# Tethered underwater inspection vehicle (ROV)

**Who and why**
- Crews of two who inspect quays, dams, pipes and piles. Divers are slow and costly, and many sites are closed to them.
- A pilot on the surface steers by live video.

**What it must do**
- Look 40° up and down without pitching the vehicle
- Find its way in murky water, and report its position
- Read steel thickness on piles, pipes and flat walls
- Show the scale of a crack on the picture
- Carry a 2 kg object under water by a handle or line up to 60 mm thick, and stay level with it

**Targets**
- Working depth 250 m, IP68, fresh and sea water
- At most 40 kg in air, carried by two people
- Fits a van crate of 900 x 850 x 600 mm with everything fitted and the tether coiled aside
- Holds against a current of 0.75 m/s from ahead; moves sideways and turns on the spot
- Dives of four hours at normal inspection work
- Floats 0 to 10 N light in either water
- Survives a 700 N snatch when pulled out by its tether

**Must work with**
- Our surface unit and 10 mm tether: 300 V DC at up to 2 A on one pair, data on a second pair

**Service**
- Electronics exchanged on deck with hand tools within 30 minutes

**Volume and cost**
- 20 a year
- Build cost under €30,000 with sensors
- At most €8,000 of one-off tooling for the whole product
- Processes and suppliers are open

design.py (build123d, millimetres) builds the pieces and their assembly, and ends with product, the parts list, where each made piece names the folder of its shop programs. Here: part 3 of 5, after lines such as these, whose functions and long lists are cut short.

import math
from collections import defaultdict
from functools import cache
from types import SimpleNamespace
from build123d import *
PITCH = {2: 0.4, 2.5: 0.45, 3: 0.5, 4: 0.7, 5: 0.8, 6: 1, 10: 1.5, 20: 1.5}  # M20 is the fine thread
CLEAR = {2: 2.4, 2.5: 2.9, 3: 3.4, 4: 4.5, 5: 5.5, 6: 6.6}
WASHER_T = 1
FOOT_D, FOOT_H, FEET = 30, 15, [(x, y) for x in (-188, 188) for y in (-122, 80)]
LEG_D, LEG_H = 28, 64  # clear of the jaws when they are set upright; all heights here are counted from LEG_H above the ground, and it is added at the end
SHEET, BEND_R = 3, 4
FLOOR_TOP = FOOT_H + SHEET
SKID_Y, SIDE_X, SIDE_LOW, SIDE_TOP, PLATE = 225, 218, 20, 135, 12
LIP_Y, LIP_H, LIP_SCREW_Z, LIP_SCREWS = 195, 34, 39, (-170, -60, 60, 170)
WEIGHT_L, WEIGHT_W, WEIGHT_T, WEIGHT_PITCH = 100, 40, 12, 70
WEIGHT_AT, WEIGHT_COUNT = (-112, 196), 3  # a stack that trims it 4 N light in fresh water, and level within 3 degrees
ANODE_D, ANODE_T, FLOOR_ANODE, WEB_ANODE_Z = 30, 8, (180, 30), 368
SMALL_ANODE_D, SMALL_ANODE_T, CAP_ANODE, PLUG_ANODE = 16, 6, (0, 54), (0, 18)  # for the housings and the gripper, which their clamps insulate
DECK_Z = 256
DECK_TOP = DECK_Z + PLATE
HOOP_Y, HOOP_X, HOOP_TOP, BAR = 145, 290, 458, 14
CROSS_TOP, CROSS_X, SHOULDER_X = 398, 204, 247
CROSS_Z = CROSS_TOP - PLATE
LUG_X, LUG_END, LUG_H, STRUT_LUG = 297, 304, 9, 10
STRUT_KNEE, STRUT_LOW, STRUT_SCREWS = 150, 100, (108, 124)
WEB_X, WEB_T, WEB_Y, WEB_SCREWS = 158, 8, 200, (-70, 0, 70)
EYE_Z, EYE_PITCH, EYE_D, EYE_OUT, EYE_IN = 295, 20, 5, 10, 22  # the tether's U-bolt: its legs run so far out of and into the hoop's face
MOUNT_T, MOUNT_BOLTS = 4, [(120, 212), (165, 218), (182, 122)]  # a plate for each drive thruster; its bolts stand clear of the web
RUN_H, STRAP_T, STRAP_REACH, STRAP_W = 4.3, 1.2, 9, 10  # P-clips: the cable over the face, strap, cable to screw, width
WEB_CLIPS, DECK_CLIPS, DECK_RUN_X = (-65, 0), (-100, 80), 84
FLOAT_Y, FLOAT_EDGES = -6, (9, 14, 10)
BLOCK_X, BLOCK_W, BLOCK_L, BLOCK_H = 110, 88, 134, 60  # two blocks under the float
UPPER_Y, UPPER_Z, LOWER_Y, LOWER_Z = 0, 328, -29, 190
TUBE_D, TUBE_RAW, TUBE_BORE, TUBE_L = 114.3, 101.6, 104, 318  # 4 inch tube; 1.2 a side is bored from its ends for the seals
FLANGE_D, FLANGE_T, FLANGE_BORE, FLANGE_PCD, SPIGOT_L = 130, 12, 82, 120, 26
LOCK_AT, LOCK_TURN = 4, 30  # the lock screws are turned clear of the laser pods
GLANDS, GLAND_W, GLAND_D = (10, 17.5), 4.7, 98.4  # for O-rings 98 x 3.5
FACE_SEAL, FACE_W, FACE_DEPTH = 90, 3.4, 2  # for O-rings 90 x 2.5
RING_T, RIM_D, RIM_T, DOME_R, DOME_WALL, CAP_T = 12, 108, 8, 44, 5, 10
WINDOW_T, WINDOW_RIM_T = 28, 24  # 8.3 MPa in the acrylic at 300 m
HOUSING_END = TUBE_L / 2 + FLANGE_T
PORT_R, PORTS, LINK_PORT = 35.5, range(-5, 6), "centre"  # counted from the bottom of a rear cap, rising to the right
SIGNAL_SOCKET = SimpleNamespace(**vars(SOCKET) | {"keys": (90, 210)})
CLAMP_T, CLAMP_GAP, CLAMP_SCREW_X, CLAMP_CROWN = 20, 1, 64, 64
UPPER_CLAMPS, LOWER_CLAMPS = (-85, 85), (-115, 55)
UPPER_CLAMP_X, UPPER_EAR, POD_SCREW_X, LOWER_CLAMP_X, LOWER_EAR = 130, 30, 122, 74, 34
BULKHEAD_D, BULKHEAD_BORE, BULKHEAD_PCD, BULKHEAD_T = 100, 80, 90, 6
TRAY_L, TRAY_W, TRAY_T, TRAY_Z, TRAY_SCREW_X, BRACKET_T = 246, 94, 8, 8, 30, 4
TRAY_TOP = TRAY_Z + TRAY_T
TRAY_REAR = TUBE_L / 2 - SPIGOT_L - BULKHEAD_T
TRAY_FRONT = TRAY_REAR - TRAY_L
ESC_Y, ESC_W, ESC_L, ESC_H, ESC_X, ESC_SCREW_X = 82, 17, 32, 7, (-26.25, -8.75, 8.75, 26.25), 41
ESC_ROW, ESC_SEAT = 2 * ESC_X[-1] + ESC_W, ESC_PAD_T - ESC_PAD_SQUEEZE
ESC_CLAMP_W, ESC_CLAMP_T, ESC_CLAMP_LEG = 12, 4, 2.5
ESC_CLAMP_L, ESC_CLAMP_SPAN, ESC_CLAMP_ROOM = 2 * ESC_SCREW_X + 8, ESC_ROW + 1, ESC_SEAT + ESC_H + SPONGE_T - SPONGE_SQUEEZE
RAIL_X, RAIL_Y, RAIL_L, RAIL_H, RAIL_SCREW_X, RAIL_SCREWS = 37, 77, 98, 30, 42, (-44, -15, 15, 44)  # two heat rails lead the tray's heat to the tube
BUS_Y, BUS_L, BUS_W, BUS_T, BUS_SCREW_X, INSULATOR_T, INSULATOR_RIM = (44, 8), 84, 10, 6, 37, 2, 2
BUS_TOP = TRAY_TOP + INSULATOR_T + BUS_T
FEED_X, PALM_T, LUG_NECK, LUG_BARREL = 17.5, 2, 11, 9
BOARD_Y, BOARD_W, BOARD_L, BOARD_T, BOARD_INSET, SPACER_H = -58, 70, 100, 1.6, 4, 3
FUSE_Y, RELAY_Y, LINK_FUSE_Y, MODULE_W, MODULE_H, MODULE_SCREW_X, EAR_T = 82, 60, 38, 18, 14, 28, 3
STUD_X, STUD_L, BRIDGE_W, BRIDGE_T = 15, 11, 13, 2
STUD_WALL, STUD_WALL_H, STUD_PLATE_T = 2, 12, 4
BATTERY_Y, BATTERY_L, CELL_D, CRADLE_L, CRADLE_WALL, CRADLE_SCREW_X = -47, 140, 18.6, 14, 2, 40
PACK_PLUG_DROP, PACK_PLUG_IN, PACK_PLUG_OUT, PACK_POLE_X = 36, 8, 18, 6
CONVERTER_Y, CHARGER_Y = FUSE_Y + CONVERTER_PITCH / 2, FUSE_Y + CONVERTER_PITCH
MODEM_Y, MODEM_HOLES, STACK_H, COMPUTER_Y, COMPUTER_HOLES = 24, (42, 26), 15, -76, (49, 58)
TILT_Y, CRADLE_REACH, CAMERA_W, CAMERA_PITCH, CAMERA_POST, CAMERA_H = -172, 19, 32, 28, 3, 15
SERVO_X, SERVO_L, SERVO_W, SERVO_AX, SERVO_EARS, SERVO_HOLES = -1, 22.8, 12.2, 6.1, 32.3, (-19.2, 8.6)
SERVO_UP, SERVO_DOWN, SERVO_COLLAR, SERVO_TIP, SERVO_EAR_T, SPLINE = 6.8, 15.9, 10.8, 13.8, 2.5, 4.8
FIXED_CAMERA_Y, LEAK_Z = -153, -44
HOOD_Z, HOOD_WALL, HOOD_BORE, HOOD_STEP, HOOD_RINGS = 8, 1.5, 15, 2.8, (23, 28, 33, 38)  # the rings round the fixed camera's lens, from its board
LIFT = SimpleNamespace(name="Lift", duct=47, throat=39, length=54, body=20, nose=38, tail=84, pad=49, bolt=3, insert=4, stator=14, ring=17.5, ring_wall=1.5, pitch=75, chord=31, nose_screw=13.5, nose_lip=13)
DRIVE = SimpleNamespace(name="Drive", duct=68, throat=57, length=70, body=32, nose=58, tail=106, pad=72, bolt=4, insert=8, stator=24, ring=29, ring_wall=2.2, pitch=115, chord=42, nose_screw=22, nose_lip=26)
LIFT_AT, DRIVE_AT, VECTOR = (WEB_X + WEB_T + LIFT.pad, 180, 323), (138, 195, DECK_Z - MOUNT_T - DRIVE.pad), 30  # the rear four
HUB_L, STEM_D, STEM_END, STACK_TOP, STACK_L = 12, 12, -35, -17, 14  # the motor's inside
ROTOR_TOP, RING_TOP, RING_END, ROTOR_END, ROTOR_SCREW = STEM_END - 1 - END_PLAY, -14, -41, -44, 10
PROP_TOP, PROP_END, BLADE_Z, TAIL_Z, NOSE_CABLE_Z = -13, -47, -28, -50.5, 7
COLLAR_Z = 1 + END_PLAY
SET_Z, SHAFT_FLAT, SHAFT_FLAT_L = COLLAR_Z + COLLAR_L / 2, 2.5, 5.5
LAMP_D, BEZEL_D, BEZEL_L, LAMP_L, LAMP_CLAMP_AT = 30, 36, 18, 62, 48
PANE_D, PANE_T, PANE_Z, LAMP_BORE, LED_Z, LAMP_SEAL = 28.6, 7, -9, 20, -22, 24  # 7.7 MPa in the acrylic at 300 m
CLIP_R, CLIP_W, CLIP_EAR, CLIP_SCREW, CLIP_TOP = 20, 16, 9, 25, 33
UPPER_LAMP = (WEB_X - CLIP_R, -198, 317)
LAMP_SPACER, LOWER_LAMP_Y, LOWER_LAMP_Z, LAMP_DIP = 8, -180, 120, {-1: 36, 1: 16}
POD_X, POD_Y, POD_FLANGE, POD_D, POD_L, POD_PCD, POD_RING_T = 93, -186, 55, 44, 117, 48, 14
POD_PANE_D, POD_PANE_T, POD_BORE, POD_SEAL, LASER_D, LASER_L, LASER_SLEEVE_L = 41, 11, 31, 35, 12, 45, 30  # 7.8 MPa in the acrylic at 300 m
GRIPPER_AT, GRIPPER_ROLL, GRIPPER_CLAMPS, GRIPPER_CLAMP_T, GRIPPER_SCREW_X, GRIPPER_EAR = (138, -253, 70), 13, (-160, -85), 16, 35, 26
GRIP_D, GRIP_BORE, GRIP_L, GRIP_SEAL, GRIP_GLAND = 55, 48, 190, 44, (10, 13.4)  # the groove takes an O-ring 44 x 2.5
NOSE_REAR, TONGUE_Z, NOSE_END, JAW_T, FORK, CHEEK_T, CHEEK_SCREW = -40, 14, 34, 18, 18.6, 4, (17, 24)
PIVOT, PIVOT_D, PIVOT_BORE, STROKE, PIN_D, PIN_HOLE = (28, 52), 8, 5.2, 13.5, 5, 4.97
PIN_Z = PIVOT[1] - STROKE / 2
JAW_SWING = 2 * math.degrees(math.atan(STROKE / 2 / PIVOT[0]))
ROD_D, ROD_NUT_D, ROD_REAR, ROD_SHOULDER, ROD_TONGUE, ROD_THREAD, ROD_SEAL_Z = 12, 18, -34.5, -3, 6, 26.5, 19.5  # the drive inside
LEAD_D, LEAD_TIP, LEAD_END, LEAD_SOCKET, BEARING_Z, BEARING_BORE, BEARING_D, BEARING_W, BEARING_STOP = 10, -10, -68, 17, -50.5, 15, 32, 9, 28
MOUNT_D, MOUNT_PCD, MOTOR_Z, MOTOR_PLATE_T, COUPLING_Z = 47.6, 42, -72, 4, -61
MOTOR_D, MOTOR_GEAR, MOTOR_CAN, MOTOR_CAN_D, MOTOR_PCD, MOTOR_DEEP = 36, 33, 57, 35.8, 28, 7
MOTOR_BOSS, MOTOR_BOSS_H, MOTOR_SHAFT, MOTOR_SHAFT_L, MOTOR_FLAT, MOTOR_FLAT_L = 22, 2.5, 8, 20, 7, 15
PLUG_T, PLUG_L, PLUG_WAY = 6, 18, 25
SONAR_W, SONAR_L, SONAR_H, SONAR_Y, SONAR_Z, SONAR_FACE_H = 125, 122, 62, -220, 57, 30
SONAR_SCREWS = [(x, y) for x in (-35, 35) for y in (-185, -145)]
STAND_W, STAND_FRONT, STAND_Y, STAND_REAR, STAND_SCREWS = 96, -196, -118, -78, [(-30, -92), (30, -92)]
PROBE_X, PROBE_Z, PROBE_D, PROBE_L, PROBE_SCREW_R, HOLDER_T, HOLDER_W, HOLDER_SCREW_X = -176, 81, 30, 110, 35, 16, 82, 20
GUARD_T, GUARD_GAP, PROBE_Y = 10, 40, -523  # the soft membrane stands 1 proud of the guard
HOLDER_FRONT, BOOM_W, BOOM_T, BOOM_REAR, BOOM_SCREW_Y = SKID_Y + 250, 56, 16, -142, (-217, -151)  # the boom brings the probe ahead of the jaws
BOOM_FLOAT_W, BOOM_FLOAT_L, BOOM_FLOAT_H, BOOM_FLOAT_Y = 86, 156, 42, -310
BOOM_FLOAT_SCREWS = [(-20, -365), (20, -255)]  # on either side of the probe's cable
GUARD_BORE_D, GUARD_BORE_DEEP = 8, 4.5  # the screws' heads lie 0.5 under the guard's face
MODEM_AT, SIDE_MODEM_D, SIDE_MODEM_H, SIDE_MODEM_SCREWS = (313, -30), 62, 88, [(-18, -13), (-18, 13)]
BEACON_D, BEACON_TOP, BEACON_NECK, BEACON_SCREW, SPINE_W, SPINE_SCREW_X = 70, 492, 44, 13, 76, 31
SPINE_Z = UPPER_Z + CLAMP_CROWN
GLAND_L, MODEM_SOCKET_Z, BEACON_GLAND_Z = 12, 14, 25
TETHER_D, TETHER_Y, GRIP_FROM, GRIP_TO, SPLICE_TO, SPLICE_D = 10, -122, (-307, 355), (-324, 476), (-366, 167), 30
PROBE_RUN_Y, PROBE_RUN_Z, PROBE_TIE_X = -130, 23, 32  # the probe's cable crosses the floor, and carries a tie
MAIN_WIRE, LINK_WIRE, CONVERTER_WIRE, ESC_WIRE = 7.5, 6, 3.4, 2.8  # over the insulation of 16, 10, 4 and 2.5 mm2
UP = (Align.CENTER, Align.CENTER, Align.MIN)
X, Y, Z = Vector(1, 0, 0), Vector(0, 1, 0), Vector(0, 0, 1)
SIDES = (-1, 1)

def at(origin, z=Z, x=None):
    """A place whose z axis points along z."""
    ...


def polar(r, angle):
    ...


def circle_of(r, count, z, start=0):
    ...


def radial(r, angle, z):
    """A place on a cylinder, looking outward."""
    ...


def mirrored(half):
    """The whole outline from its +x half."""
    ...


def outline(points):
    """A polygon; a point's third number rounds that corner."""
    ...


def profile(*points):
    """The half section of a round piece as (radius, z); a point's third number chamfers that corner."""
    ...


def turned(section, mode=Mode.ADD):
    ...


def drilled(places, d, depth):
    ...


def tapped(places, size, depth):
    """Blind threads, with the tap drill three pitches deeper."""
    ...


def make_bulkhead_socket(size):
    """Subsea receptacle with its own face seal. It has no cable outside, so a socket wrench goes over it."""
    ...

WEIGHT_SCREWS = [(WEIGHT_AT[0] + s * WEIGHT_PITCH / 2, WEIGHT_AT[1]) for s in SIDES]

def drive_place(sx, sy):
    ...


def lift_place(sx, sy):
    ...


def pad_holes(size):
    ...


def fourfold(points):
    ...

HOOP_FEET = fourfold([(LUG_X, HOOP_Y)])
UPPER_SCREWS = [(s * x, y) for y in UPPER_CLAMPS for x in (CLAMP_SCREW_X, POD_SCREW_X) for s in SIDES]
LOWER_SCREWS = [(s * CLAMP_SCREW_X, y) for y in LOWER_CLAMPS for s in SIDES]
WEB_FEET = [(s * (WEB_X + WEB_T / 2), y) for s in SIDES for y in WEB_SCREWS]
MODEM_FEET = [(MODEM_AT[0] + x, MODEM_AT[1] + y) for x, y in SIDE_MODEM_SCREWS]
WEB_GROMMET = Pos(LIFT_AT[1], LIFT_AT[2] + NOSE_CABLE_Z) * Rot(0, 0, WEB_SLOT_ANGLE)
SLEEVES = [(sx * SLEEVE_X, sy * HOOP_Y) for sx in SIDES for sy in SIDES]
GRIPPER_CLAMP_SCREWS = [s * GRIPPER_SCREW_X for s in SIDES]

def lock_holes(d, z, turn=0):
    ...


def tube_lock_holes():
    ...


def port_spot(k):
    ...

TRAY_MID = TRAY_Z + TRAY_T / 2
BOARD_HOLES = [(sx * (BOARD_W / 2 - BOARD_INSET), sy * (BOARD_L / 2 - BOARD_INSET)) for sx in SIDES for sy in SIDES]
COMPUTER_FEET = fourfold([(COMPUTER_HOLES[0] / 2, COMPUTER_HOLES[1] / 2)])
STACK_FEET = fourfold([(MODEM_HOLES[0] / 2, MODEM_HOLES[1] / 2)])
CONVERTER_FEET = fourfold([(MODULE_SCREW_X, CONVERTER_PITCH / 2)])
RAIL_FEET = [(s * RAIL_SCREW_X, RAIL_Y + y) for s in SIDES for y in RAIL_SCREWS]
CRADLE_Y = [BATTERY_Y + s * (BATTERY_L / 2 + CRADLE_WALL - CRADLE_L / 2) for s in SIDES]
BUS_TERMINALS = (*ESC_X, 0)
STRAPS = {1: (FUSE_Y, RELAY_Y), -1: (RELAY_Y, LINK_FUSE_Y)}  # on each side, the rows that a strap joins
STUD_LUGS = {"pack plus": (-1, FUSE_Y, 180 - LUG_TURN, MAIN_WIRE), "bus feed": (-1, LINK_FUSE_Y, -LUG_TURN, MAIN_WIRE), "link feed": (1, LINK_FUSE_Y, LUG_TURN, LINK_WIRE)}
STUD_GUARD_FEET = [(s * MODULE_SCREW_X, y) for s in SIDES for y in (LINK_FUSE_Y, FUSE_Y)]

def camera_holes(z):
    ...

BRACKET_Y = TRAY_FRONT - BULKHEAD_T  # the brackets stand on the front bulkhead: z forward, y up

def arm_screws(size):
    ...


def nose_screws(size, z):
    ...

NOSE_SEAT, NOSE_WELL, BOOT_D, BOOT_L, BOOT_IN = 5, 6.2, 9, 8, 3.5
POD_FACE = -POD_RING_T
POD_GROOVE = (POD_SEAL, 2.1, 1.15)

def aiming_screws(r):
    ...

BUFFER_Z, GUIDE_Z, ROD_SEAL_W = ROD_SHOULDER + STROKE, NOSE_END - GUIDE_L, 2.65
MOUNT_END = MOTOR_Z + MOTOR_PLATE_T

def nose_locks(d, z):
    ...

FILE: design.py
HOLDER_TOP, HOLDER_LOW, HOLDER_SLIT, HOLDER_SLIT_W, HOLDER_CLAMP_X, HOLDER_EAR = 44, FLOOR_TOP + BOOM_T - PROBE_Z, 8, 3.4, 23, 24


def make_probe_holder():
    """A slit block that grips the probe. Lies in its plate: x across, y up."""
    half = HOLDER_W / 2
    with BuildPart() as holder:
        with BuildSketch():
            add(outline([(-half + 6, HOLDER_LOW), (half, HOLDER_LOW), (half, HOLDER_EAR, 4), (14, HOLDER_EAR, 3.5), (10, HOLDER_TOP, 4), (-12, HOLDER_TOP, 6), (-half, 12, 10), (-half, HOLDER_LOW + 12, 4)]))
            Circle(PROBE_D / 2, mode=Mode.SUBTRACT)
            with Locations((0, HOLDER_SLIT)):
                Rectangle(half, HOLDER_SLIT_W, align=(Align.MIN, Align.CENTER), mode=Mode.SUBTRACT)
        extrude(amount=HOLDER_T)
        drilled(circle_of(PROBE_SCREW_R, 4, HOLDER_T), 4, HOLDER_T)
        drilled([at((HOLDER_CLAMP_X, HOLDER_EAR, HOLDER_T / 2), Y)], CLEAR[4], HOLDER_EAR - HOLDER_SLIT)
        tapped([at((HOLDER_CLAMP_X, HOLDER_SLIT - HOLDER_SLIT_W / 2, HOLDER_T / 2), Y)], 4, 14)
        tapped([at((s * HOLDER_SCREW_X, HOLDER_LOW, HOLDER_T / 2), -Y) for s in SIDES], 5, 15)
    return holder.part


def make_probe_boom():
    """Lies on the skid's floor and carries the holder at its front end; y = 0 is the vehicle's middle."""
    with BuildPart() as boom:
        with BuildSketch():
            with Locations((0, (BOOM_REAR - HOLDER_FRONT) / 2)):
                RectangleRounded(BOOM_W, BOOM_REAR + HOLDER_FRONT, 6)
        extrude(amount=BOOM_T)
        drilled([Pos(s * HOLDER_SCREW_X, y, BOOM_T) for s in SIDES for y in BOOM_SCREW_Y] + [Pos(*p, BOOM_T) for p in BOOM_FLOAT_SCREWS], 5, BOOM_T)
        drilled([Pos(s * HOLDER_SCREW_X, HOLDER_T / 2 - HOLDER_FRONT, BOOM_T) for s in SIDES], CLEAR[5], BOOM_T)
    return boom.part


def make_probe_float():
    """Bears probe and boom under water; the probe's cable passes over it."""
    with BuildPart() as block:
        with BuildSketch():
            RectangleRounded(BOOM_FLOAT_W, BOOM_FLOAT_L, 12)
        extrude(amount=BOOM_FLOAT_H)
        drilled([Pos(x, y - BOOM_FLOAT_Y, BOOM_FLOAT_H) for x, y in BOOM_FLOAT_SCREWS], CLEAR[5], BOOM_FLOAT_H)
    return block.part


def make_probe_guard():
    """Stands the probe square to the work."""
    with BuildPart() as guard:
        with BuildSketch() as sketch:
            Circle(26)
            for angle in (0, 90):
                SlotCenterToCenter(2 * PROBE_SCREW_R, 16, rotation=angle)
            add(outline(mirrored([(23, 0), (23, -37, 20), (12, -54, 10), (10, -63, 3)])))
            fillet(sketch.vertices().filter_by(lambda v: abs(math.hypot(v.X, v.Y) - 26) < 0.01 and abs(min(abs(v.X), abs(v.Y)) - 8) < 0.01), 3.5)
            Circle(PROBE_D / 2 + 0.3, mode=Mode.SUBTRACT)
        extrude(amount=GUARD_T)
        drilled(circle_of(PROBE_SCREW_R, 4, GUARD_T), CLEAR[4], GUARD_T)
        drilled(circle_of(PROBE_SCREW_R, 4, GUARD_T), GUARD_BORE_D, GUARD_BORE_DEEP)
    return guard.part


MODEM_SOCKET = radial(SIDE_MODEM_D / 2 - 1.5, 180, MODEM_SOCKET_Z)


def make_side_modem():
    """Its cable unplugs here too, and so draws out through the web's window."""
    r = SIDE_MODEM_D / 2
    with BuildPart() as modem:
        turned(profile((0, 0), (r, 0, 3), (r, 20), (r - 1.5, 22), (r - 1.5, 44), (r, 46), (r, SIDE_MODEM_H, 5), (r - 9, SIDE_MODEM_H), (r - 5, SIDE_MODEM_H - 5), (r - 5, SIDE_MODEM_H - 16),
                       (14, SIDE_MODEM_H - 16), (14, SIDE_MODEM_H - 4, 4), (0, SIDE_MODEM_H - 4)))
        with Locations((0, 0, SIDE_MODEM_H - 10)), PolarLocations(r - 2, 4, 45):
            Box(14, 22, 8, mode=Mode.SUBTRACT)  # windows of the transducer's cage
        add(MODEM_SOCKET * make_bulkhead_socket(SIGNAL_SOCKET))
        drilled([at((*p, 0), -Z) for p in SIDE_MODEM_SCREWS], 4, 10)
    return modem.part


BEACON_H = BEACON_TOP - SPINE_Z - SHEET


def make_beacon():
    with BuildPart() as beacon:
        turned(profile((0, 0), (BEACON_NECK / 2, 0, 1), (BEACON_NECK / 2, BEACON_H - 48), (BEACON_D / 2, BEACON_H - 40), (BEACON_D / 2, BEACON_H, 2), (0, BEACON_H)))
        with Locations(radial(BEACON_NECK / 2 - 2, 0, BEACON_GLAND_Z)):
            Cone(6, 4.5, GLAND_L + 2, align=UP)  # moulded relief of its cable
        drilled([p * Rot(180, 0, 0) for p in circle_of(BEACON_SCREW, 4, 0, 45)], 4, 9)
    return beacon.part


GRIP_A, GRIP_B, SPLICE_B = (Vector(x, TETHER_Y, z) for x, z in (GRIP_FROM, GRIP_TO, SPLICE_TO))
UP_GRIP, DOWN_SPLICE = (GRIP_B - GRIP_A).normalized(), (SPLICE_B - GRIP_A).normalized()
GRIP_LENGTH, SPLICE_L, STUB_L = math.dist(GRIP_FROM, GRIP_TO), math.dist(GRIP_FROM, SPLICE_TO), math.dist(GRIP_FROM, GRIP_TO) + 8
GRIP_PLACE, EYE_PLACE = at(GRIP_A, UP_GRIP, Y), at((-HOOP_X, -HOOP_Y, EYE_Z), -X, Z)
GRIP_R, STRAND_D, LOOP_R, STRAND_KNEE = TETHER_D / 2 + 1.2, 3, 7, Vector(-299, -133, 352)

def make_tether_grip():
    """Braided wire stocking; its strands run together into a loop, which hangs on the U-bolt's upper leg."""
    leg = (EYE_PLACE * Pos(EYE_PITCH / 2, 0, EYE_OUT - 2)).position
    pull = Vector(0, STRAND_KNEE.Y - leg.Y, STRAND_KNEE.Z - leg.Z).normalized()
    middle, local = leg + pull * (LOOP_R - (STRAND_D + EYE_D) / 2), GRIP_PLACE.inverse()
    strand = [Vector(0, 0, 28), *[(local * Pos(p)).position for p in (STRAND_KNEE, middle + pull * LOOP_R)]]
    with BuildPart() as grip:
        with Locations((0, 0, 4)):
            Cylinder(GRIP_R, GRIP_LENGTH - 4, align=UP)
        for row in range(13):
            extrude(Plane((0, 0, 14 + 8 * row), Z, (*polar(1, 90 * row), 0)) * outline([(-6.4, 0), (0, -3.4), (6.4, 0), (0, 3.4)]), GRIP_R, both=True, mode=Mode.SUBTRACT)
        for start, end in zip(strand, strand[1:]):
            with Locations(at(start, end - start)):
                Cylinder(0.45 * STRAND_D, (end - start).length, align=UP)
        with Locations(strand[1]):
            Sphere(0.6 * STRAND_D)  # ferrule
        with Locations(local * at(middle, X)):
            Torus(LOOP_R, STRAND_D / 2)
        Cylinder(TETHER_D / 2, GRIP_LENGTH, align=UP, mode=Mode.SUBTRACT)
    return grip.part


def make_cable_tie(r, tail, width, lean=0):
    """Drawn tight round that radius; its tail is left on."""
    with BuildPart() as tie:
        Cylinder(r + 1, width)
        with Locations((r + 1.5, 0, 0)):
            Box(3, 4, width)
            with Locations(Rot(0, -lean, 0)):
                Box(tail, 1, 0.64 * width, align=(Align.MIN, Align.CENTER, Align.CENTER))
        Cylinder(r, width, mode=Mode.SUBTRACT)
    return tie.part


def make_tether_end():
    """The length of tether that comes out of the breakout and lies in the grip."""
    with BuildPart() as end:
        Sphere(TETHER_D / 2)
        Cylinder(TETHER_D / 2, STUB_L, align=UP)
    return end.part


def make_tether_splice():
    """Moulded breakout from the tether to two leads."""
    with BuildPart() as splice:
        turned(profile((0, 0), (8, 0), (SPLICE_D / 2, 38), (SPLICE_D / 2, SPLICE_L - 34), (9.5, SPLICE_L), (7.5, SPLICE_L), (7.5, SPLICE_L - 40), (0, SPLICE_L - 40)))
        Sphere(TETHER_D / 2, mode=Mode.SUBTRACT)
    return splice.part


# ================================================================ where each copy goes, and in what order
PLACES, BODIES, JOINS, JOINTS, DRIVES, CABLES = defaultdict(list), defaultdict(list, frame=[]), [], [], [], []


class Stage:
    """A sub-assembly: its copies are placed in its own frame, and listed in the order in which they go in."""

    def __init__(self, name, frame=Location()):
        self.name, self.frame, self.steps = name, frame, []

    def point(self, p):
        return [round(v, 3) for v in (self.frame * Pos(*p)).position]

    def way(self, direction, place=Location()):
        turn = self.frame * place
        return [round(v, 5) for v in (turn * Pos(*direction)).position - turn.position]

    def note(self, piece, place, body=None):
        PLACES[piece].append(self.frame * place)
        copy = f"{piece}-{len(PLACES[piece])}"
        if body:
            BODIES[body].append(copy)
        return copy

    def step(self, copies, way, travel):
        self.steps.append({"put": copies, "from": way, "travel": travel} if self.steps else {"put": copies})

    def put(self, piece, place=Location(), way=Z, travel=30, body=None):
        """One copy, which comes from the given side of its own frame."""
        copy = self.note(piece, place, body)
        self.step([copy], self.way(way, place), travel)
        return copy

    def put_all(self, piece, places, way=Z, travel=30, body=None):
        """Several copies; those that come from one side go in together."""
        batches = defaultdict(list)
        for place in places:
            batches[tuple(self.way(way, place))].append(self.note(piece, place, body))
        for side, copies in batches.items():
            self.step(copies, list(side), travel)
        return [copy for copies in batches.values() for copy in copies]

    def screws(self, kind, size, length, places, body=None):
        piece = f"Tapping screw {size}x{length}" if kind == "Tapping" else f"{kind} screw M{size}x{length}"
        return self.put_all(piece, places, travel=length + 2, body=body)

    def nuts(self, size, places, way_out=()):
        """way_out: the moves from the screw's tip outward, where a nut can't come straight in."""
        if way_out:
            self.steps.append({"put": [self.note(f"Lock nut M{size}", place) for place in places], "path": [[10 * v for v in self.way(Z, places[0])], *way_out]})
        else:
            self.put_all(f"Lock nut M{size}", places, travel=12)

    def washers(self, size, places, from_the_side=0):
        """Large washers, where a head or nut would bear on polyethylene. Gives the places on top of them."""
        if from_the_side:
            for place in places:
                path = [[12 * v for v in self.way(Z, place)], [math.copysign(from_the_side, place.position.X), 0, 0]]
                self.steps.append({"put": [self.note(f"Large washer M{size}", place)], "path": path})
        else:
            self.put_all(f"Large washer M{size}", places, travel=14)
        return [place * Pos(0, 0, WASHER_T) for place in places]

    def anode(self, place, length):
        self.put("Small anode", place, travel=10)
        self.screws("Button", 4, length, [place * Pos(0, 0, SMALL_ANODE_T)])

    def clips(self, length, places):
        self.put_all("Cable clip", places, travel=12)
        self.screws("Button", 4, length, [place * Pos(0, 0, 2 * STRAP_T) for place in places])

    def fit(self, other, way, travel):
        """Puts in a group that was built aside; way is in the group's frame."""
        self.steps.append({"group": other.name, "steps": other.steps})
        self.steps.append({"put": ["@" + other.name], "from": other.way(way), "travel": travel})

    def cable(self, d, corners, finish="black rubber", bend=None):
        cable(d, [self.point(p) for p in corners], finish, bend)


def cable(d, corners, finish="black rubber", bend=None, last="frame"):
    """A run from corner to corner, with each corner rounded to three diameters or more."""
    corners = [Vector(p) for p in corners]
    legs = [b - a for a, b in zip(corners, corners[1:])]
    reach = [0] + [(bend or 3.2 * d) * math.tan(math.radians(a.get_angle(b)) / 2) for a, b in zip(legs, legs[1:])] + [0]
    share = [min(1, 0.98 * leg.length / (a + b or 1)) for leg, a, b in zip(legs, reach, reach[1:])]
    points = [(corners[0], legs[0])]
    for k in range(1, len(legs)):
        cut = reach[k] * min(share[k - 1], share[k])
        points += [(corners[k] - legs[k - 1].normalized() * cut, legs[k - 1]), (corners[k] + legs[k].normalized() * cut, legs[k])]
    points.append((corners[-1], legs[-1]))
    through = [["frame", [round(v, 2) for v in p + Z * LEG_H], [round(v, 4) for v in way.normalized()]] for p, way in points]
    through[-1][0] = last
    CABLES.append({"d": d, "finish": finish, "through": through})


def under(x, y, z):
    """A place on a face that looks down."""
    return at((x, y, z), -Z, X)


def forward(x, y, z):
    """A place whose z looks ahead and whose y is up."""
    return at((x, y, z), -Y, X)


def aft(x, y, z):
    return at((x, y, z), Y, -X)


def lengthwise(x):
    """A plate that runs fore and aft, with its thickness toward +x."""
    return at((x, 0, 0), X, Y)


def across(y, thickness, x=0, z=0, flipped=False):
    """A plate that stands across the vehicle, centred on y."""
    return at((x, y - thickness / 2, z), Y, X) if flipped else forward(x, y + thickness / 2, z)


def thruster(size, label, place, hand):
    joint, kind = f"{size.name.lower()} {label}", size.name
    rotor, unit = Stage(joint + " rotor", place), Stage(joint + " motor", place)
    hub = rotor.put(f"{kind} rotor base", body=joint)
    shaft = rotor.put("Rotor shaft", way=-Z, travel=58, body=joint)
    magnets = rotor.put(f"{kind} magnet ring", travel=56, body=joint)
    base = unit.put(f"{kind} stator base")
    bushes = unit.put_all("Bush", [Pos(0, 0, 0), under(0, 0, STEM_END)], travel=10)
    stator = unit.put(f"{kind} stator", way=-Z, travel=25)
    unit.fit(rotor, -Z, 50)
    unit.put("Shaft collar", Pos(0, 0, COLLAR_Z), travel=12, body=joint)
    unit.screws("Set", 3, 4, [radial(SHAFT_FLAT + 4, -90, SET_Z)], joint)
    unit.put(f"{kind} propeller {hand}", way=-Z, travel=38, body=joint)
    unit.screws("Button", 3, 8, [p * Rot(180, 0, 0) for p in circle_of(ROTOR_SCREW, 2, PROP_END)], joint)
    whole = Stage(joint + " thruster", place)
    duct = whole.put(f"{kind} duct")
    inserts = whole.put_all(f"Insert M{size.bolt}", pad_holes(size), travel=12)
    whole.fit(unit, Z, 55)
    whole.screws("Tapping", 2.9, 9.5, arm_screws(size))
    cone = whole.put(f"{kind} nose cone", travel=15)
    JOINS.append([whole.put("Cable grommet", at((0, size.body - BOOT_IN, NOSE_CABLE_Z), Y), travel=8), cone, "glue"])
    whole.screws("Tapping", 2.9, 13, nose_screws(size, NOSE_SEAT))
    if size is DRIVE:
        sx, sy = CORNERS[label]
        plate = at((0, 0, DECK_Z - MOUNT_T * (sx == sy)), Z * sx * sy, X * sx)
        whole.put("Thruster mount", place.inverse() * plate, way=Z * sx * sy, travel=10)
        whole.screws("Button", size.bolt, 12, [hole * Pos(0, 0, MOUNT_T) for hole in pad_holes(size)])
    JOINS.extend([[shaft, hub, "press"], [magnets, hub, "press"], [stator, base, "glue"], *[[b, base, "press"] for b in bushes]])
    JOINS.extend([i, duct, "press"] for i in inserts)  # knurled inserts, melted in hot
    JOINTS.append({"name": joint, "type": "hinge", "on": "frame", "moves": joint, "at": whole.point((0, 0, BLADE_Z)), "axis": whole.way(Z)})
    DRIVES.append({"joint": joint, "by": [stator, magnets], **({"rated": 0.4, "peak": 0.55, "speed": 21000} if size is LIFT else {"rated": 0.9, "peak": 1.3, "speed": 14400})})
    # The three leads are spliced to the cable and potted in the grommet, which anchors them; the potting isn't drawn
    for x, colour in ((-1.5, "blue"), (0, "green"), (1.5, "white")):
        whole.cable(1.5, [(x, size.stator - 3, STACK_TOP + 3), (x, size.stator - 3, NOSE_CABLE_Z), (x, size.body - 2, NOSE_CABLE_Z)], colour + " plastic")
    return whole


def lamp(label, place, back):
    """back: the side, along x, on which its clamp is bolted."""
    unit = Stage(label, place)
    body = unit.put("Lamp body")
    unit.put("Penetrator", under(0, 0, -LAMP_L), travel=14)
    JOINS.append([unit.put("Lamp board", Pos(0, 0, LED_Z), travel=18), body, "glue"])  # heat-conducting epoxy
    unit.put("Reflector", Pos(0, 0, LED_Z + BOARD_T), travel=16)
    unit.put("O-ring 24x2", Pos(0, 0, PANE_Z - 0.8), travel=6)
    unit.put("Lamp window", Pos(0, 0, PANE_Z), travel=6)
    unit.put("Lamp bezel", travel=20)
    JOINS.append([unit.put("Lamp clamp", at((0, 0, -LAMP_CLAMP_AT), -Z * back, -X * back), way=Z * back, travel=48), body, "clamp"])
    return unit


def laser_pod(side):
    pod = Stage(f"laser pod {side}", forward(side * POD_X, POD_Y, UPPER_Z))
    pod.body = pod.put("Laser pod")
    pod.put("Penetrator", under(0, 0, -POD_L), travel=14)
    core, seat = Stage(f"laser {side}", pod.frame), POD_FACE - LASER_SLEEVE_L - 0.1
    JOINS.append([core.put("Laser sleeve", Pos(0, 0, seat)), pod.body, "glue"])
    core.put("Laser", Pos(0, 0, POD_FACE - 2), travel=50)
    core.screws("Set", 3, 5, [Pos(0, 0, seat) * p for p in aiming_screws(LASER_D / 2 + 5)])
    pod.fit(core, Z, 50)
    pod.put("O-ring 35x1.5", Pos(0, 0, POD_FACE - POD_GROOVE[2] / 2), travel=6)
    pod.put("Pod window", Pos(0, 0, POD_FACE), travel=6)
    pod.put("Pod ring", travel=POD_RING_T)
    pod.screws("Cap", 3, 20, circle_of(POD_PCD / 2, 10, 0, 18))
    return pod


def sealing_flange(stage, place):
    stage.put("Sealing flange", place)
    for gland in GLANDS:
        stage.put("O-ring 98x3.5", place * Pos(0, 0, -FLANGE_T - gland - GLAND_W / 2), way=-Z, travel=22)
    stage.put("O-ring 90x2.5", place * Pos(0, 0, -FACE_DEPTH / 2), travel=6)


def port_at(k, y):
    """Port k of the rear cap in a housing's frame."""
    x, z = port_spot(k)
    return x, y, z


def top(x, y, up=0):
    """A place on a tray, in its housing's frame."""
    return Pos(x, y, TRAY_TOP + up)


def low(x, y, down=0):
    return under(x, y, TRAY_Z - down)


def bar_lug(side, bar):
    return Pos(side * FEED_X, BUS_Y[bar], BUS_TOP)


def stud_lug(side, y, turn, on_strap=False):
    """turn: from pointing aft, toward the right."""
    return low(side * STUD_X, y, MODULE_H + BRIDGE_T * on_strap) * Rot(0, 0, 180 + turn)


# Each heavy wire's lugs. Bar 0 is the positive one.
LUGS = {
    "lower": {**{name: ("Battery lug" if wire == MAIN_WIRE else "Link lug", stud_lug(side, y, turn, y in STRAPS[side])) for name, (side, y, turn, wire) in STUD_LUGS.items()},
              "bus plus": ("Battery lug", bar_lug(-1, 0)), "charger feed": ("Converter lug", bar_lug(1, 0)), "bus minus": ("Battery lug", bar_lug(1, 1)), "link minus": ("Link lug", bar_lug(-1, 1))},
    "upper": {"fuse in": ("Converter lug", stud_lug(1, RELAY_Y, -25)), "bus feed": ("Converter lug", stud_lug(-1, RELAY_Y, 0)), "link plus": ("Link lug", bar_lug(1, 0)),
              "bus plus": ("Converter lug", bar_lug(-1, 0)), "bus minus": ("Converter lug", bar_lug(1, 1)), "link minus": ("Link lug", bar_lug(-1, 1))},
}
SOCKETS = {"Power plug": "Power socket", "Inlet plug": "Inlet socket", "Signal plug": "Signal socket", "Twin plug": "Signal socket", "Link plug": "Link socket"}
PACK_PLUG_Y, PACK_PLUG_Z = BATTERY_Y + BATTERY_L / 2, TRAY_Z - PACK_PLUG_DROP


def switchgear(core, label, modules, straps):
    """Fuses and switch under a tray, with their guard and straps, and the lugs on their studs and on the bus bars."""
    for name, y in modules.items():
        core.put(name, low(0, y))
    core.screws("Button", 3, 10, [low(s * MODULE_SCREW_X, RELAY_Y, EAR_T) for s in SIDES])
    if straps:
        core.put("Stud guard", Pos(0, 0, TRAY_Z - MODULE_H), way=-Z)
        core.screws("Button", 3, 25, [low(*p, MODULE_H + STUD_PLATE_T) for p in STUD_GUARD_FEET])
    stacked = {(s * STUD_X, y): 0 for s in SIDES for y in modules.values()}
    for side, ends in straps.items():
        core.put("Fuse strap", low(side * STUD_X, sum(ends) / 2, MODULE_H), travel=14)
        for y in ends:
            stacked[side * STUD_X, y] += BRIDGE_T
    for name, place in LUGS[label].values():
        if place.position.Z > TRAY_TOP:
            core.put(name, place, travel=14)
            core.put("Washer M5", place * Pos(0, 0, PALM_T), travel=14)
            core.screws("Button", 5, 8, [place * Pos(0, 0, PALM_T + WASHER_T)])
    on_studs = {(round(place.position.X), round(place.position.Y)): (name, place) for name, place in LUGS[label].values()}
    for stud in sorted(stacked, key=on_studs.__contains__):  # the bare studs first, since the lugs' barrels overhang them
        if stud in on_studs:
            core.put(*on_studs[stud], travel=14)
            stacked[stud] += PALM_T
        core.put("Washer M5", low(*stud, MODULE_H + stacked[stud]), travel=14)
        core.put("Nut M5", low(*stud, MODULE_H + stacked[stud] + WASHER_T), travel=14)


def housing(label, y, z, ports):
    """ports: the fitting in each port of the rear cap, or the plug that goes on its socket."""
    upper = label == "upper"
    frame = Pos(0, y, z)
    rear, front = aft(0, HOUSING_END, 0), forward(0, -HOUSING_END, 0)
    tray, core, nose, whole = (Stage(f"{label} {name}", frame) for name in ("tray", "core", "front", "housing"))

    plate = tray.put("Tray", Pos(0, 0, TRAY_Z))
    for place in (at((0, RAIL_Y, 0), X * s, Y * s) for s in SIDES):
        JOINS.append([tray.put("Heat rail", place, way=-Y, travel=10), tray.put("Rail pad", place, travel=10), "glue"])
    tray.screws("Button", 3, 16, [top(*p) for p in RAIL_FEET])
    bulkhead = tray.put("Bulkhead", aft(0, TRAY_REAR, 0), travel=10)
    JOINS.append([tray.put("Leak probe", forward(0, TRAY_REAR, LEAK_Z), travel=10), bulkhead, "glue"])
    tray.screws("Button", 3, 12, [aft(s * TRAY_SCREW_X, TRAY_REAR + BULKHEAD_T, TRAY_MID) for s in SIDES])
    sealing_flange(core, rear)
    core.fit(tray, -Y, 12)
    core.screws("Button", 3, 12, [forward(0, TRAY_REAR, 0) * p for p in circle_of(BULKHEAD_PCD / 2, 4, 0, 45)])
    JOINS.append([core.put("Thermal pad", top(0, ESC_Y)), plate, "glue"])
    core.put_all("Speed controller", [top(x, ESC_Y, ESC_SEAT) for x in ESC_X])
    bridge = Stage(f"{label} controller clamp", frame)
    JOINS.append([bridge.put("Controller clamp", top(0, ESC_Y)), bridge.put("Sponge", top(0, ESC_Y, ESC_CLAMP_ROOM), way=-Z, travel=12), "glue"])
    core.fit(bridge, Z, 30)
    core.screws("Button", 3, 10, [top(s * ESC_SCREW_X, ESC_Y, ESC_CLAMP_T) for s in SIDES])
    core.put_all("Bus insulator", [top(0, y) for y in BUS_Y])
    core.put_all("Bus bar", [top(0, y, INSULATOR_T) for y in BUS_Y])
    core.put_all("Shoulder washer", bar_ends := [Pos(s * BUS_SCREW_X, y, BUS_TOP) for s in SIDES for y in BUS_Y], travel=10)
    core.screws("Button", 3, 16, [p * Pos(0, 0, WASHER_T) for p in bar_ends])
    core.put_all("Ring terminal", [Pos(x, y, BUS_TOP) * Rot(0, 0, 0 if x else 180) for y in BUS_Y for x in BUS_TERMINALS])
    core.screws("Button", 3, 5, [Pos(x, y, BUS_TOP + 1.5) for y in BUS_Y for x in BUS_TERMINALS])
    core.put_all("Spacer 3x3", [top(x, y + BOARD_Y) for x, y in BOARD_HOLES])
    core.put("Control board", top(0, BOARD_Y, SPACER_H))
    core.screws("Button", 3, 12, [top(x, y + BOARD_Y, SPACER_H + BOARD_T) for x, y in BOARD_HOLES])
    if upper:
        core.put("Tether converter", low(0, CONVERTER_Y))
        core.screws("Button", 3, 10, [low(x, y + CONVERTER_Y, EAR_T) for x, y in CONVERTER_FEET])
        switchgear(core, label, {"Converter fuse": RELAY_Y}, {})
        core.put("Tether modem", low(0, MODEM_Y))
        core.put_all("Spacer 3x15", [low(x, y + MODEM_Y, EAR_T) for x, y in STACK_FEET])
        core.put("Network switch", low(0, MODEM_Y, EAR_T + STACK_H))
        core.screws("Button", 3, 25, [low(x, y + MODEM_Y, EAR_T + STACK_H + BOARD_T) for x, y in STACK_FEET])
        core.put_all("Spacer 2.5x5", [low(x, y + COMPUTER_Y) for x, y in COMPUTER_FEET])
        core.put("Computer", at((0, COMPUTER_Y, TRAY_Z - 5), -Z, -X))
        core.screws("Button", 2.5, 12, [low(x, y + COMPUTER_Y, 5 + BOARD_T) for x, y in COMPUTER_FEET])
    else:
        core.put("Charger", low(0, CHARGER_Y))
        core.screws("Button", 3, 10, [low(s * MODULE_SCREW_X, CHARGER_Y, EAR_T) for s in SIDES])
        switchgear(core, label, {"Main fuse": FUSE_Y, "Main switch": RELAY_Y, "Link fuse": LINK_FUSE_Y}, STRAPS)
        pack = Stage("battery pack", frame)
        battery = pack.put("Battery", forward(0, BATTERY_Y, TRAY_Z))
        pack.put_all("Battery cradle", [aft(0, BATTERY_Y - BATTERY_L / 2, TRAY_Z), forward(0, BATTERY_Y + BATTERY_L / 2, TRAY_Z)], way=-Z, travel=16)
        core.fit(pack, -Z, 60)
        core.screws("Tapping", 2.9, 16, [top(s * CRADLE_SCREW_X, y) for s in SIDES for y in CRADLE_Y])
        JOINS.append([core.put("Battery plug", aft(0, PACK_PLUG_Y, PACK_PLUG_Z), travel=PACK_PLUG_IN + 3), battery, "press"])
    core.put("Bulkhead", forward(0, TRAY_FRONT, 0), travel=10)
    core.put("Servo bracket" if upper else "Camera bracket", forward(0, BRACKET_Y, 0), travel=10)
    core.screws("Cap", 3, 16, [forward(s * TRAY_SCREW_X, BRACKET_Y - BRACKET_T, TRAY_MID) for s in SIDES])
    body, eye = ("camera", forward(0, TILT_Y - CRADLE_REACH - 3 - CAMERA_POST, 0)) if upper else (None, forward(0, FIXED_CAMERA_Y, 0))
    if upper:
        servo = at((SERVO_X, TILT_Y, 0), X, -Y)
        case, output = core.note("Tilt servo", servo), core.note("Tilt servo output", servo, body)
        core.step([case, output], core.way(X), 25)
        core.screws("Tapping", 2.2, 9.5, [servo * Pos(x, 0, SERVO_EAR_T) for x in SERVO_HOLES])
        JOINS.append([core.put("Servo horn", servo * Rot(0, 0, -90), travel=8, body=body), output, "press"])
        core.put("Tilt cradle", forward(0, TILT_Y, 0), way=X, travel=36, body=body)
        core.screws("Cap", 2, 8, [at((CAMERA_W / 2 + 1, TILT_Y, 0), X)], body)
        JOINTS.append({"name": "camera tilt", "type": "hinge", "on": "frame", "moves": body, "at": core.point((0, TILT_Y, 0)), "axis": [1, 0, 0], "range": [-45, 45]})
        DRIVES.append({"joint": "camera tilt", "by": [case, output], "rated": 0.06, "peak": 0.18, "speed": 60})
    core.put("Camera" if upper else "Network camera", eye, travel=10, body=body)
    if not upper:
        core.put("Lens hood", eye, travel=16)
    core.screws("Tapping", 2.2, 6.5 if upper else 13, [eye * p for p in camera_holes(BOARD_T if upper else HOOD_Z)], body)
    core.put("Rear cap", rear, travel=10)
    core.screws("Cap", 4, 20, [rear * p for p in circle_of(FLANGE_PCD / 2, 6, CAP_T)])
    core.anode(rear * Pos(*CAP_ANODE, CAP_T), 14)
    whole.plugs = []
    for k, fitting in ports.items():
        place = aft(*port_at(k, HOUSING_END + CAP_T))
        core.put(SOCKETS.get(fitting, fitting), place, travel=14)
        if fitting in SOCKETS:
            whole.plugs.append((fitting, frame * place))

    sealing_flange(nose, front)
    nose.put("Dome" if upper else "Window", front, travel=10)
    nose.put("Dome ring" if upper else "Window ring", front, travel=56)
    length, count, thick = (20, 6, RING_T) if upper else (40, 12, WINDOW_T)
    nose.screws("Cap", 4, length, [front * p for p in circle_of(FLANGE_PCD / 2, count, thick)])
    whole.tube = whole.put("Housing tube", forward(0, 0, 0))
    whole.fit(core, Y, TUBE_L + 56)
    whole.fit(nose, -Y, 80)
    whole.screws("Button", 3, 10, [forward(0, 0, 0) * p for p in tube_lock_holes()])
    return whole


def gripper():
    frame = forward(*GRIPPER_AT) * Rot(0, 0, GRIPPER_ROLL)
    screw, motor, head, drive, plug, whole = (Stage("gripper " + name, frame) for name in ("screw group", "motor", "head", "drive", "plug", "unit"))
    spindle = screw.put("Lead screw", body="gripper screw")
    rings = [screw.note("Bearing inner ring", Pos(0, 0, BEARING_Z), "gripper screw"), screw.note("Bearing outer ring", Pos(0, 0, BEARING_Z))]
    screw.step(rings, screw.way(-Z), 30)
    clip = screw.put("Circlip", Pos(0, 0, BEARING_Z - 1), way=-Z, travel=20, body="gripper screw")
    case, shaft = motor.note("Gearbox", Pos(0, 0, MOTOR_Z)), motor.note("Gear motor shaft", Pos(0, 0, MOTOR_Z), "gripper screw")
    motor.step([case, shaft, motor.note("Gear motor", Pos(0, 0, MOTOR_Z))], None, 0)
    motor.put("Motor plate", Pos(0, 0, MOTOR_Z), travel=24)
    motor.screws("Button", 3, 10, circle_of(MOTOR_PCD / 2, 4, MOUNT_END, 45))
    mount = drive.put("Bearing housing")
    drive.fit(screw, Z, 32)
    drive.fit(motor, -Z, 20)
    drive.screws("Set", 3, 5, [radial(MOTOR_FLAT - MOTOR_SHAFT / 2 + 5, 0, COUPLING_Z)], "gripper screw")
    rod = drive.put("Push rod", travel=31, body="push rod")
    nose = head.put("Gripper nose")
    head.put("O-ring 12x2", Pos(0, 0, ROD_SEAL_Z + ROD_SEAL_W / 2), travel=16)
    JOINS.append([head.put("Guide bush", Pos(0, 0, GUIDE_Z), travel=12), nose, "press"])
    JOINS.append([buffer := head.put("Buffer", Pos(0, 0, BUFFER_Z), way=-Z, travel=56), nose, "glue"])
    head.put("O-ring 44x2.5", Pos(0, 0, -sum(GRIP_GLAND) / 2), way=-Z, travel=34)
    head.fit(drive, -Z, 98)
    head.screws("Cap", 3, 40, [p * Rot(180, 0, 0) for p in circle_of(MOUNT_PCD / 2, 4, MOTOR_Z, 45)])
    pin = head.put("Jaw pin", at((0, -JAW_T / 2, PIN_Z), Y), travel=16, body="push rod")
    jaws = []
    for side, name in ((1, "right jaw"), (-1, "left jaw")):
        jaws.append(head.put("Jaw", at((0, side * JAW_T / 2, 0), -Y * side, X * side), way=-Z, travel=24, body=name))
        JOINTS.append({"name": name, "type": "hinge", "on": "frame", "moves": name, "at": head.point((side * PIVOT[0], 0, PIVOT[1])), "axis": head.way(Y * side), "range": [0, round(JAW_SWING, 2)]})
        LOOPS.append({"between": [name, "push rod"], "type": "slot", "at": head.point((0, 0, PIN_Z)), "axis": head.way(Y), "along": head.way((side * PIVOT[0], 0, STROKE / 2))})
    head.put_all("Pivot sleeve", [at((s * PIVOT[0], -FORK / 2, PIVOT[1]), Y) for s in SIDES], travel=22)
    head.put_all("Cheek", [at((0, s * FORK / 2, 0), Y * s, -X * s) for s in SIDES], travel=20)
    for size, (x, z) in ((4, CHEEK_SCREW), (5, PIVOT)):
        head.screws("Button", size, 35, [at((s * x, FORK / 2 + CHEEK_T, z), Y) for s in SIDES])
        head.nuts(size, [at((s * x, -FORK / 2 - CHEEK_T, z), -Y) for s in SIDES])
    end = under(0, 0, -GRIP_L)
    plug.put("Gripper plug", end)
    plug.put("O-ring 44x2.5", end * Pos(0, 0, -sum(GRIP_GLAND) / 2), way=-Z, travel=12)
    plug.put("Penetrator", end * Pos(0, 0, PLUG_T), travel=14)
    plug.anode(end * Pos(*PLUG_ANODE, PLUG_T), 12)
    whole.tube = whole.put("Gripper tube", Pos(0, 0, -GRIP_L / 2))
    whole.fit(head, Z, 175)
    whole.fit(plug, -Z, 22)
    whole.screws("Button", 3, 8, nose_locks(GRIP_D, -LOCK_AT) + lock_holes(GRIP_D, LOCK_AT - GRIP_L))
    JOINS.extend([[pin, rod, "press"], [rings[0], spindle, "press"], [rings[1], mount, "press"], [clip, spindle, "snap"]])
    JOINTS.append({"name": "gripper screw", "type": "hinge", "on": "frame", "moves": "gripper screw", "at": whole.point((0, 0, BEARING_Z)), "axis": whole.way(-Z), "range": [0, SCREW_TURN]})
    JOINTS.append({"name": "push rod", "type": "slide", "on": "frame", "moves": "push rod", "at": whole.point((0, 0, 0)), "axis": whole.way(Z), "range": [0, STROKE]})
    DRIVES.append({"joint": "gripper screw", "by": [case, shaft], "rated": 0.6, "peak": 0.7, "speed": 1800})
    whole.rod, whole.spindle, whole.buffer, whole.jaws = rod, spindle, buffer, jaws
    return whole


LOOPS, SCREW_TURN = [], STROKE / PITCH[LEAD_D] * 360
CORNERS = {"front left": (-1, -1), "front right": (1, -1), "rear left": (-1, 1), "rear right": (1, 1)}
rov = Stage("vehicle")  # screws in tapped metal go in with thread locker; it isn't listed as a join

# ---------------------------------------------------------------- skid
rov.put("Floor", Pos(0, 0, FOOT_H))
rov.put_all("Leg", [Pos(*p, FOOT_H) for p in FEET], way=-Z)
rov.put_all("Foot", [Pos(*p, FOOT_H - LEG_H) for p in FEET], way=-Z)
rov.screws("Cap", 5, 80, [under(*p, FOOT_H - LEG_H - 5) for p in FEET])
rov.nuts(5, [Pos(*p, FLOOR_TOP) for p in FEET])
for side in SIDES:
    rov.put("Skid side", lengthwise(side * (SIDE_X + PLATE / 2) - PLATE / 2), way=Z * side)
    rov.screws("Button", 5, 25, rov.washers(5, [at((side * (SIDE_X + PLATE), y, LIP_SCREW_Z), X * side) for y in LIP_SCREWS]))
    rov.nuts(5, [at((side * (SIDE_X - SHEET), y, LIP_SCREW_Z), -X * side) for y in LIP_SCREWS])
    rov.put_all("Strut", [at((0, y + side * PLATE / 2, 0), -Y * side, X * side) for y in (-HOOP_Y, HOOP_Y)], way=X)
    rov.screws("Button", 5, 22, rov.washers(5, [at((side * SIDE_X, y, z), -X * side) for y in (-HOOP_Y, HOOP_Y) for z in STRUT_SCREWS]))
for layer in range(WEIGHT_COUNT):
    rov.put("Trim weight", Pos(*WEIGHT_AT, FLOOR_TOP + layer * WEIGHT_T))
rov.screws("Button", 5, 50, [under(*p, FOOT_H) for p in WEIGHT_SCREWS])
rov.nuts(5, [Pos(*p, FLOOR_TOP + WEIGHT_COUNT * WEIGHT_T) for p in WEIGHT_SCREWS])
rov.put("Anode", Pos(*FLOOR_ANODE, FLOOR_TOP))
rov.put("Tooth washer M5", under(*FLOOR_ANODE, FOOT_H), travel=10)
rov.screws("Button", 5, 20, [under(*FLOOR_ANODE, FOOT_H - WASHER_T)])
rov.nuts(5, [Pos(*FLOOR_ANODE, FLOOR_TOP + ANODE_T)])

LOWER_LAMPS = {}
for side in SIDES:
    pivot = Vector(side * (SIDE_X + PLATE + LAMP_SPACER + CLIP_R), LOWER_LAMP_Y, LOWER_LAMP_Z)
    place = forward(*pivot) * Rot(LAMP_DIP[side], 0, 0) * Pos(0, -CLIP_SCREW, LAMP_CLAMP_AT)
    LOWER_LAMPS[side] = unit = lamp(f"lower lamp {side}", place, -side)
    rov.put("Lamp spacer", at(pivot - X * side * (CLIP_R + LAMP_SPACER), X * side))
    rov.fit(unit, X * side, 20)
    rov.screws("Cap", 5, 60, [at(pivot + X * side * CLIP_EAR, X * side)])
    rov.nuts(5, rov.washers(5, [at((side * SIDE_X, LOWER_LAMP_Y, LOWER_LAMP_Z), -X * side)]))

sonar = Stage("sonar on its stand")
sonar.step([sonar.note(piece, Pos(0, SONAR_Y, SONAR_Z)) for piece in ("Sonar", "Sonar bezel")], None, 0)
sonar.put("Sonar stand", Pos(0, 0, FLOOR_TOP), way=-Z, travel=12)
sonar.screws("Button", 4, 10, [under(*p, SONAR_Z - SHEET) for p in SONAR_SCREWS])
rov.fit(sonar, Z, 125)
rov.screws("Button", 5, 14, [under(*p, FOOT_H) for p in STAND_SCREWS])
rov.nuts(5, [Pos(*p, FLOOR_TOP + SHEET) for p in STAND_SCREWS])

probe = Stage("thickness probe", forward(PROBE_X, 0, PROBE_Z))
holder = probe.put("Probe holder", Pos(0, 0, HOLDER_FRONT - HOLDER_T))
probe.step(copies := [probe.note(piece, Pos(0, 0, -PROBE_Y)) for piece in ("Probe", "Probe membrane")], probe.way(Z), PROBE_L)
JOINS.append([copies[0], holder, "clamp"])
probe.screws("Cap", 4, 30, [at((HOLDER_CLAMP_X, HOLDER_EAR, HOLDER_FRONT - HOLDER_T / 2), Y)])
probe.put_all("Spacer 4x40", circle_of(PROBE_SCREW_R, 4, HOLDER_FRONT), travel=50)
probe.put("Probe guard", Pos(0, 0, HOLDER_FRONT + GUARD_GAP))
probe.screws("Cap", 4, 60, circle_of(PROBE_SCREW_R, 4, HOLDER_FRONT + GUARD_GAP + GUARD_T - GUARD_BORE_DEEP))
boom = Stage("probe on its boom")
boom.put("Probe boom", Pos(PROBE_X, 0, FLOOR_TOP))
boom.put("Probe float", Pos(PROBE_X, BOOM_FLOAT_Y, FLOOR_TOP + BOOM_T), travel=10)
boom.screws("Cap", 5, 60, boom.washers(5, [Pos(PROBE_X + x, y, FLOOR_TOP + BOOM_T + BOOM_FLOAT_H) for x, y in BOOM_FLOAT_SCREWS]))
boom.fit(probe, Y, 20)
boom.screws("Cap", 5, 30, [under(PROBE_X + s * HOLDER_SCREW_X, HOLDER_T / 2 - HOLDER_FRONT, FLOOR_TOP) for s in SIDES])
rov.fit(boom, Z, 100)
rov.screws("Button", 5, 16, [under(PROBE_X + s * HOLDER_SCREW_X, y, FOOT_H) for s in SIDES for y in BOOM_SCREW_Y])

grip = gripper()
gx, _, gz = GRIPPER_AT
rov.put_all("Gripper saddle", [across(y, GRIPPER_CLAMP_T, gx, gz, True) for y in GRIPPER_CLAMPS], way=-Y)
rov.fit(grip, (*polar(1, 90 - GRIPPER_ROLL), 0), 110)
rov.put_all("Gripper clamp", [across(y, GRIPPER_CLAMP_T, gx, gz) for y in GRIPPER_CLAMPS], way=Y, travel=40)
rov.screws("Cap", 5, 90, [Pos(gx + x, y, gz + GRIPPER_EAR) for x in GRIPPER_CLAMP_SCREWS for y in GRIPPER_CLAMPS])
rov.nuts(5, [under(gx + x, y, FOOT_H) for x in GRIPPER_CLAMP_SCREWS for y in GRIPPER_CLAMPS])

# ---------------------------------------------------------------- deck, with thrusters and housings
THRUSTER_PORTS = {k: "Power plug" for k in (-5, -4, 4, 5)}
LOWER_PORTS = {0: "Power switch", -1: "Vent plug", 1: "Relief valve", -2: "Signal plug", 2: "Signal plug", -3: "Signal plug", 3: "Twin plug", **THRUSTER_PORTS, LINK_PORT: "Link plug"}
UPPER_PORTS = {0: "Vent plug", -1: "Twin plug", 1: "Depth sensor", -2: "Inlet plug", 2: "Twin plug", -3: "Signal plug", 3: "Twin plug", **THRUSTER_PORTS, LINK_PORT: "Link plug"}
deck = Stage("deck with housings")
deck.put("Deck", Pos(0, 0, DECK_Z))
deck.put_all("Compression sleeve", [Pos(*p, DECK_Z) for p in HOOP_FEET + fourfold(MOUNT_BOLTS)], travel=14)
deck.clips(12, [at((s * (DECK_RUN_X + STRAP_REACH), y, DECK_Z), -Z, -X * s) for s in SIDES for y in DECK_CLIPS])
lower = housing("lower", LOWER_Y, LOWER_Z, LOWER_PORTS)
deck.put_all("Lower saddle", [across(y, CLAMP_T, 0, LOWER_Z) for y in LOWER_CLAMPS], way=-Y)
deck.fit(lower, -Z, 75)
deck.put_all("Lower clamp", [across(y, CLAMP_T, 0, LOWER_Z, True) for y in LOWER_CLAMPS], way=Y, travel=70)
deck.screws("Cap", 5, 120, deck.washers(5, [Pos(*p, DECK_TOP) for p in LOWER_SCREWS]))
deck.nuts(5, [under(*p, LOWER_Z - LOWER_EAR) for p in LOWER_SCREWS])
DRIVE_UNITS, LIFT_UNITS, UPPER_LAMPS = {}, {}, {}
for label, (sx, sy) in CORNERS.items():
    DRIVE_UNITS[sx, sy] = unit = thruster(DRIVE, label, drive_place(sx, sy), "right" if sx * sy > 0 else "left")
    deck.fit(unit, -Y, 140)
deck.screws("Button", 5, 25, deck.washers(5, [Pos(*p, DECK_TOP) for p in fourfold(MOUNT_BOLTS)]))
for x, y in fourfold(MOUNT_BOLTS):
    deck.nuts(5, [under(x, y, DECK_Z - MOUNT_T)], [[0, math.copysign(80, y), 0] if abs(y) > DRIVE_AT[1] else [math.copysign(150, x), 0, 0]])
for side in SIDES:
    web = Stage(f"web {side}")
    web.put("Web", plate := lengthwise(side * (WEB_X + WEB_T / 2) - WEB_T / 2))
    web.put("Grommet", plate * WEB_GROMMET, travel=12)
    web.clips(10, [at((side * (WEB_X + WEB_T), y, LIFT_AT[2] + NOSE_CABLE_Z - STRAP_REACH), X * side, Z) for y in WEB_CLIPS])
    web.put("Anode", anode := at((side * (WEB_X + WEB_T), 0, WEB_ANODE_Z), X * side))
    web.screws("Button", 5, 16, [anode * Pos(0, 0, ANODE_T)])
    for label, (sx, sy) in CORNERS.items():
        if sx == side:
            LIFT_UNITS[sx, sy] = unit = thruster(LIFT, label, lift_place(sx, sy), "right" if sx * sy < 0 else "left")
            web.fit(unit, -Y, 20)
            web.screws("Button", 3, 12, [unit.frame * hole * Pos(0, 0, WEB_T) for hole in pad_holes(LIFT)])
    x, y, z = UPPER_LAMP
    UPPER_LAMPS[side] = unit = lamp(f"upper lamp {side}", forward(side * x, y, z), side)
    web.fit(unit, -X * side, 20)
    web.screws("Cap", 5, 45, [at((side * (WEB_X + WEB_T), y + LAMP_CLAMP_AT, z + CLIP_SCREW), X * side)])
    web.nuts(5, [at((side * (x - CLIP_EAR), y + LAMP_CLAMP_AT, z + CLIP_SCREW), -X * side)])
    deck.fit(web, Z, 60)
deck.screws("Button", 4, 20, deck.washers(4, [under(*p, DECK_Z) for p in WEB_FEET]))
upper = housing("upper", UPPER_Y, UPPER_Z, UPPER_PORTS)
deck.put_all("Upper saddle", [across(y, CLAMP_T, 0, UPPER_Z, True) for y in UPPER_CLAMPS], way=-Y, travel=130)
deck.fit(upper, Z, 130)
pods = [laser_pod(side) for side in SIDES]
for pod in pods:
    deck.fit(pod, Y, 100)
deck.put_all("Upper clamp", [across(y, CLAMP_T, 0, UPPER_Z) for y in UPPER_CLAMPS], way=Y, travel=70)
deck.screws("Cap", 5, 110, [Pos(*p, UPPER_Z + UPPER_EAR) for p in UPPER_SCREWS])
deck.nuts(5, deck.washers(5, [under(*p, DECK_Z) for p in UPPER_SCREWS], from_the_side=260))
beacon = Stage("beacon on its spine")
beacon.put("Spine", Pos(0, 0, SPINE_Z))
beacon.put("Beacon", Pos(0, FLOAT_Y, SPINE_Z + SHEET))
beacon.screws("Button", 4, 10, [Pos(0, FLOAT_Y) * p * Rot(180, 0, 0) for p in circle_of(BEACON_SCREW, 4, SPINE_Z, 45)])
deck.fit(beacon, Z, 20)
deck.screws("Button", 4, 12, [Pos(s * SPINE_SCREW_X, y, SPINE_Z + SHEET) for s in SIDES for y in UPPER_CLAMPS])
deck.put("Acoustic modem", Pos(*MODEM_AT, DECK_TOP), travel=100)
deck.screws("Button", 4, 20, deck.washers(4, [under(*p, DECK_Z) for p in MODEM_FEET]))
rov.fit(deck, Z, 150)

# ---------------------------------------------------------------- hoops, float and tether
rov.put_all("Hoop", [across(y, PLATE) for y in (-HOOP_Y, HOOP_Y)], way=Y, travel=135)
rov.screws("Cap", 5, 30, [under(*p, DECK_Z - STRUT_LUG) for p in HOOP_FEET])
rov.screws("Countersunk", 4, 20, [Pos(sx * (WEB_X + WEB_T / 2), sy * HOOP_Y, CROSS_TOP) for sx, sy in CORNERS.values()])
buoy = Stage("float with sleeves")
foam = buoy.put("Float")
JOINS.extend([[c, foam, "glue"] for c in buoy.put_all("Float sleeve", [Pos(*p, CROSS_TOP) for p in SLEEVES], way=-Z, travel=34)])
JOINS.extend([[c, foam, "glue"] for c in buoy.put_all("Float block", [Pos(s * BLOCK_X, 0, CROSS_TOP - BLOCK_H) for s in SIDES], way=-Z, travel=10)])
rov.fit(buoy, Z, 150)
for x, y in SLEEVES:
    rov.steps.append({"put": [rov.note("Hex bolt M6x25", under(x, y, CROSS_Z))], "path": [[0, 0, -26], [0, math.copysign(130, y), 0]]})
tether = Stage("tether on its U-bolt")
tether.step(ends := [tether.note("Tether grip", GRIP_PLACE), tether.note("Tether end", GRIP_PLACE), tether.note("Tether splice", at(GRIP_A, DOWN_SPLICE, Y))], None, 0)
for below, turn in ((2, 90), (5, -90)):
    tether.steps.append({"put": [tie := tether.note("Cable tie", GRIP_PLACE * Pos(0, 0, GRIP_LENGTH - below) * Rot(0, 0, turn))], "in_place": "tied"})
    JOINS.append([tie, ends[0], "tie"])
JOINS.append([ends[0], tether.put("U-bolt", EYE_PLACE, travel=40), "linked"])  # through the grip's loop, which the hoop then shuts in
LEGS = [EYE_PLACE * Pos(s * EYE_PITCH / 2, 0, 0) for s in SIDES]
tether.put_all("Nut M5", LEGS, way=-Z, travel=30)
rov.fit(tether, -X, 30)
rov.nuts(5, [leg * under(0, 0, -BAR) for leg in LEGS], [[0, 70, 0], [-150, 0, 0]])
MODEM_PLUG = Pos(*MODEM_AT, DECK_TOP) * MODEM_SOCKET
for name, place in [*lower.plugs, *upper.plugs, ("Signal plug", MODEM_PLUG)]:
    rov.put(name, place, travel=14)
rov.steps.append({"put": [rov.note("Long cable tie", at((PROBE_TIE_X, PROBE_RUN_Y, PROBE_RUN_Z), X, -Y))], "in_place": "tied"})


# ================================================================ cables
# P-clips hold the runs beside the propellers; the others are bundled with ties, of which only the probe's is drawn
# Every cable unplugs at the rear cap, so that a housing's core draws out aft once its two lock screws are out.
TETHER, CAP_FACE = "#e3d411 plastic", HOUSING_END + CAP_T
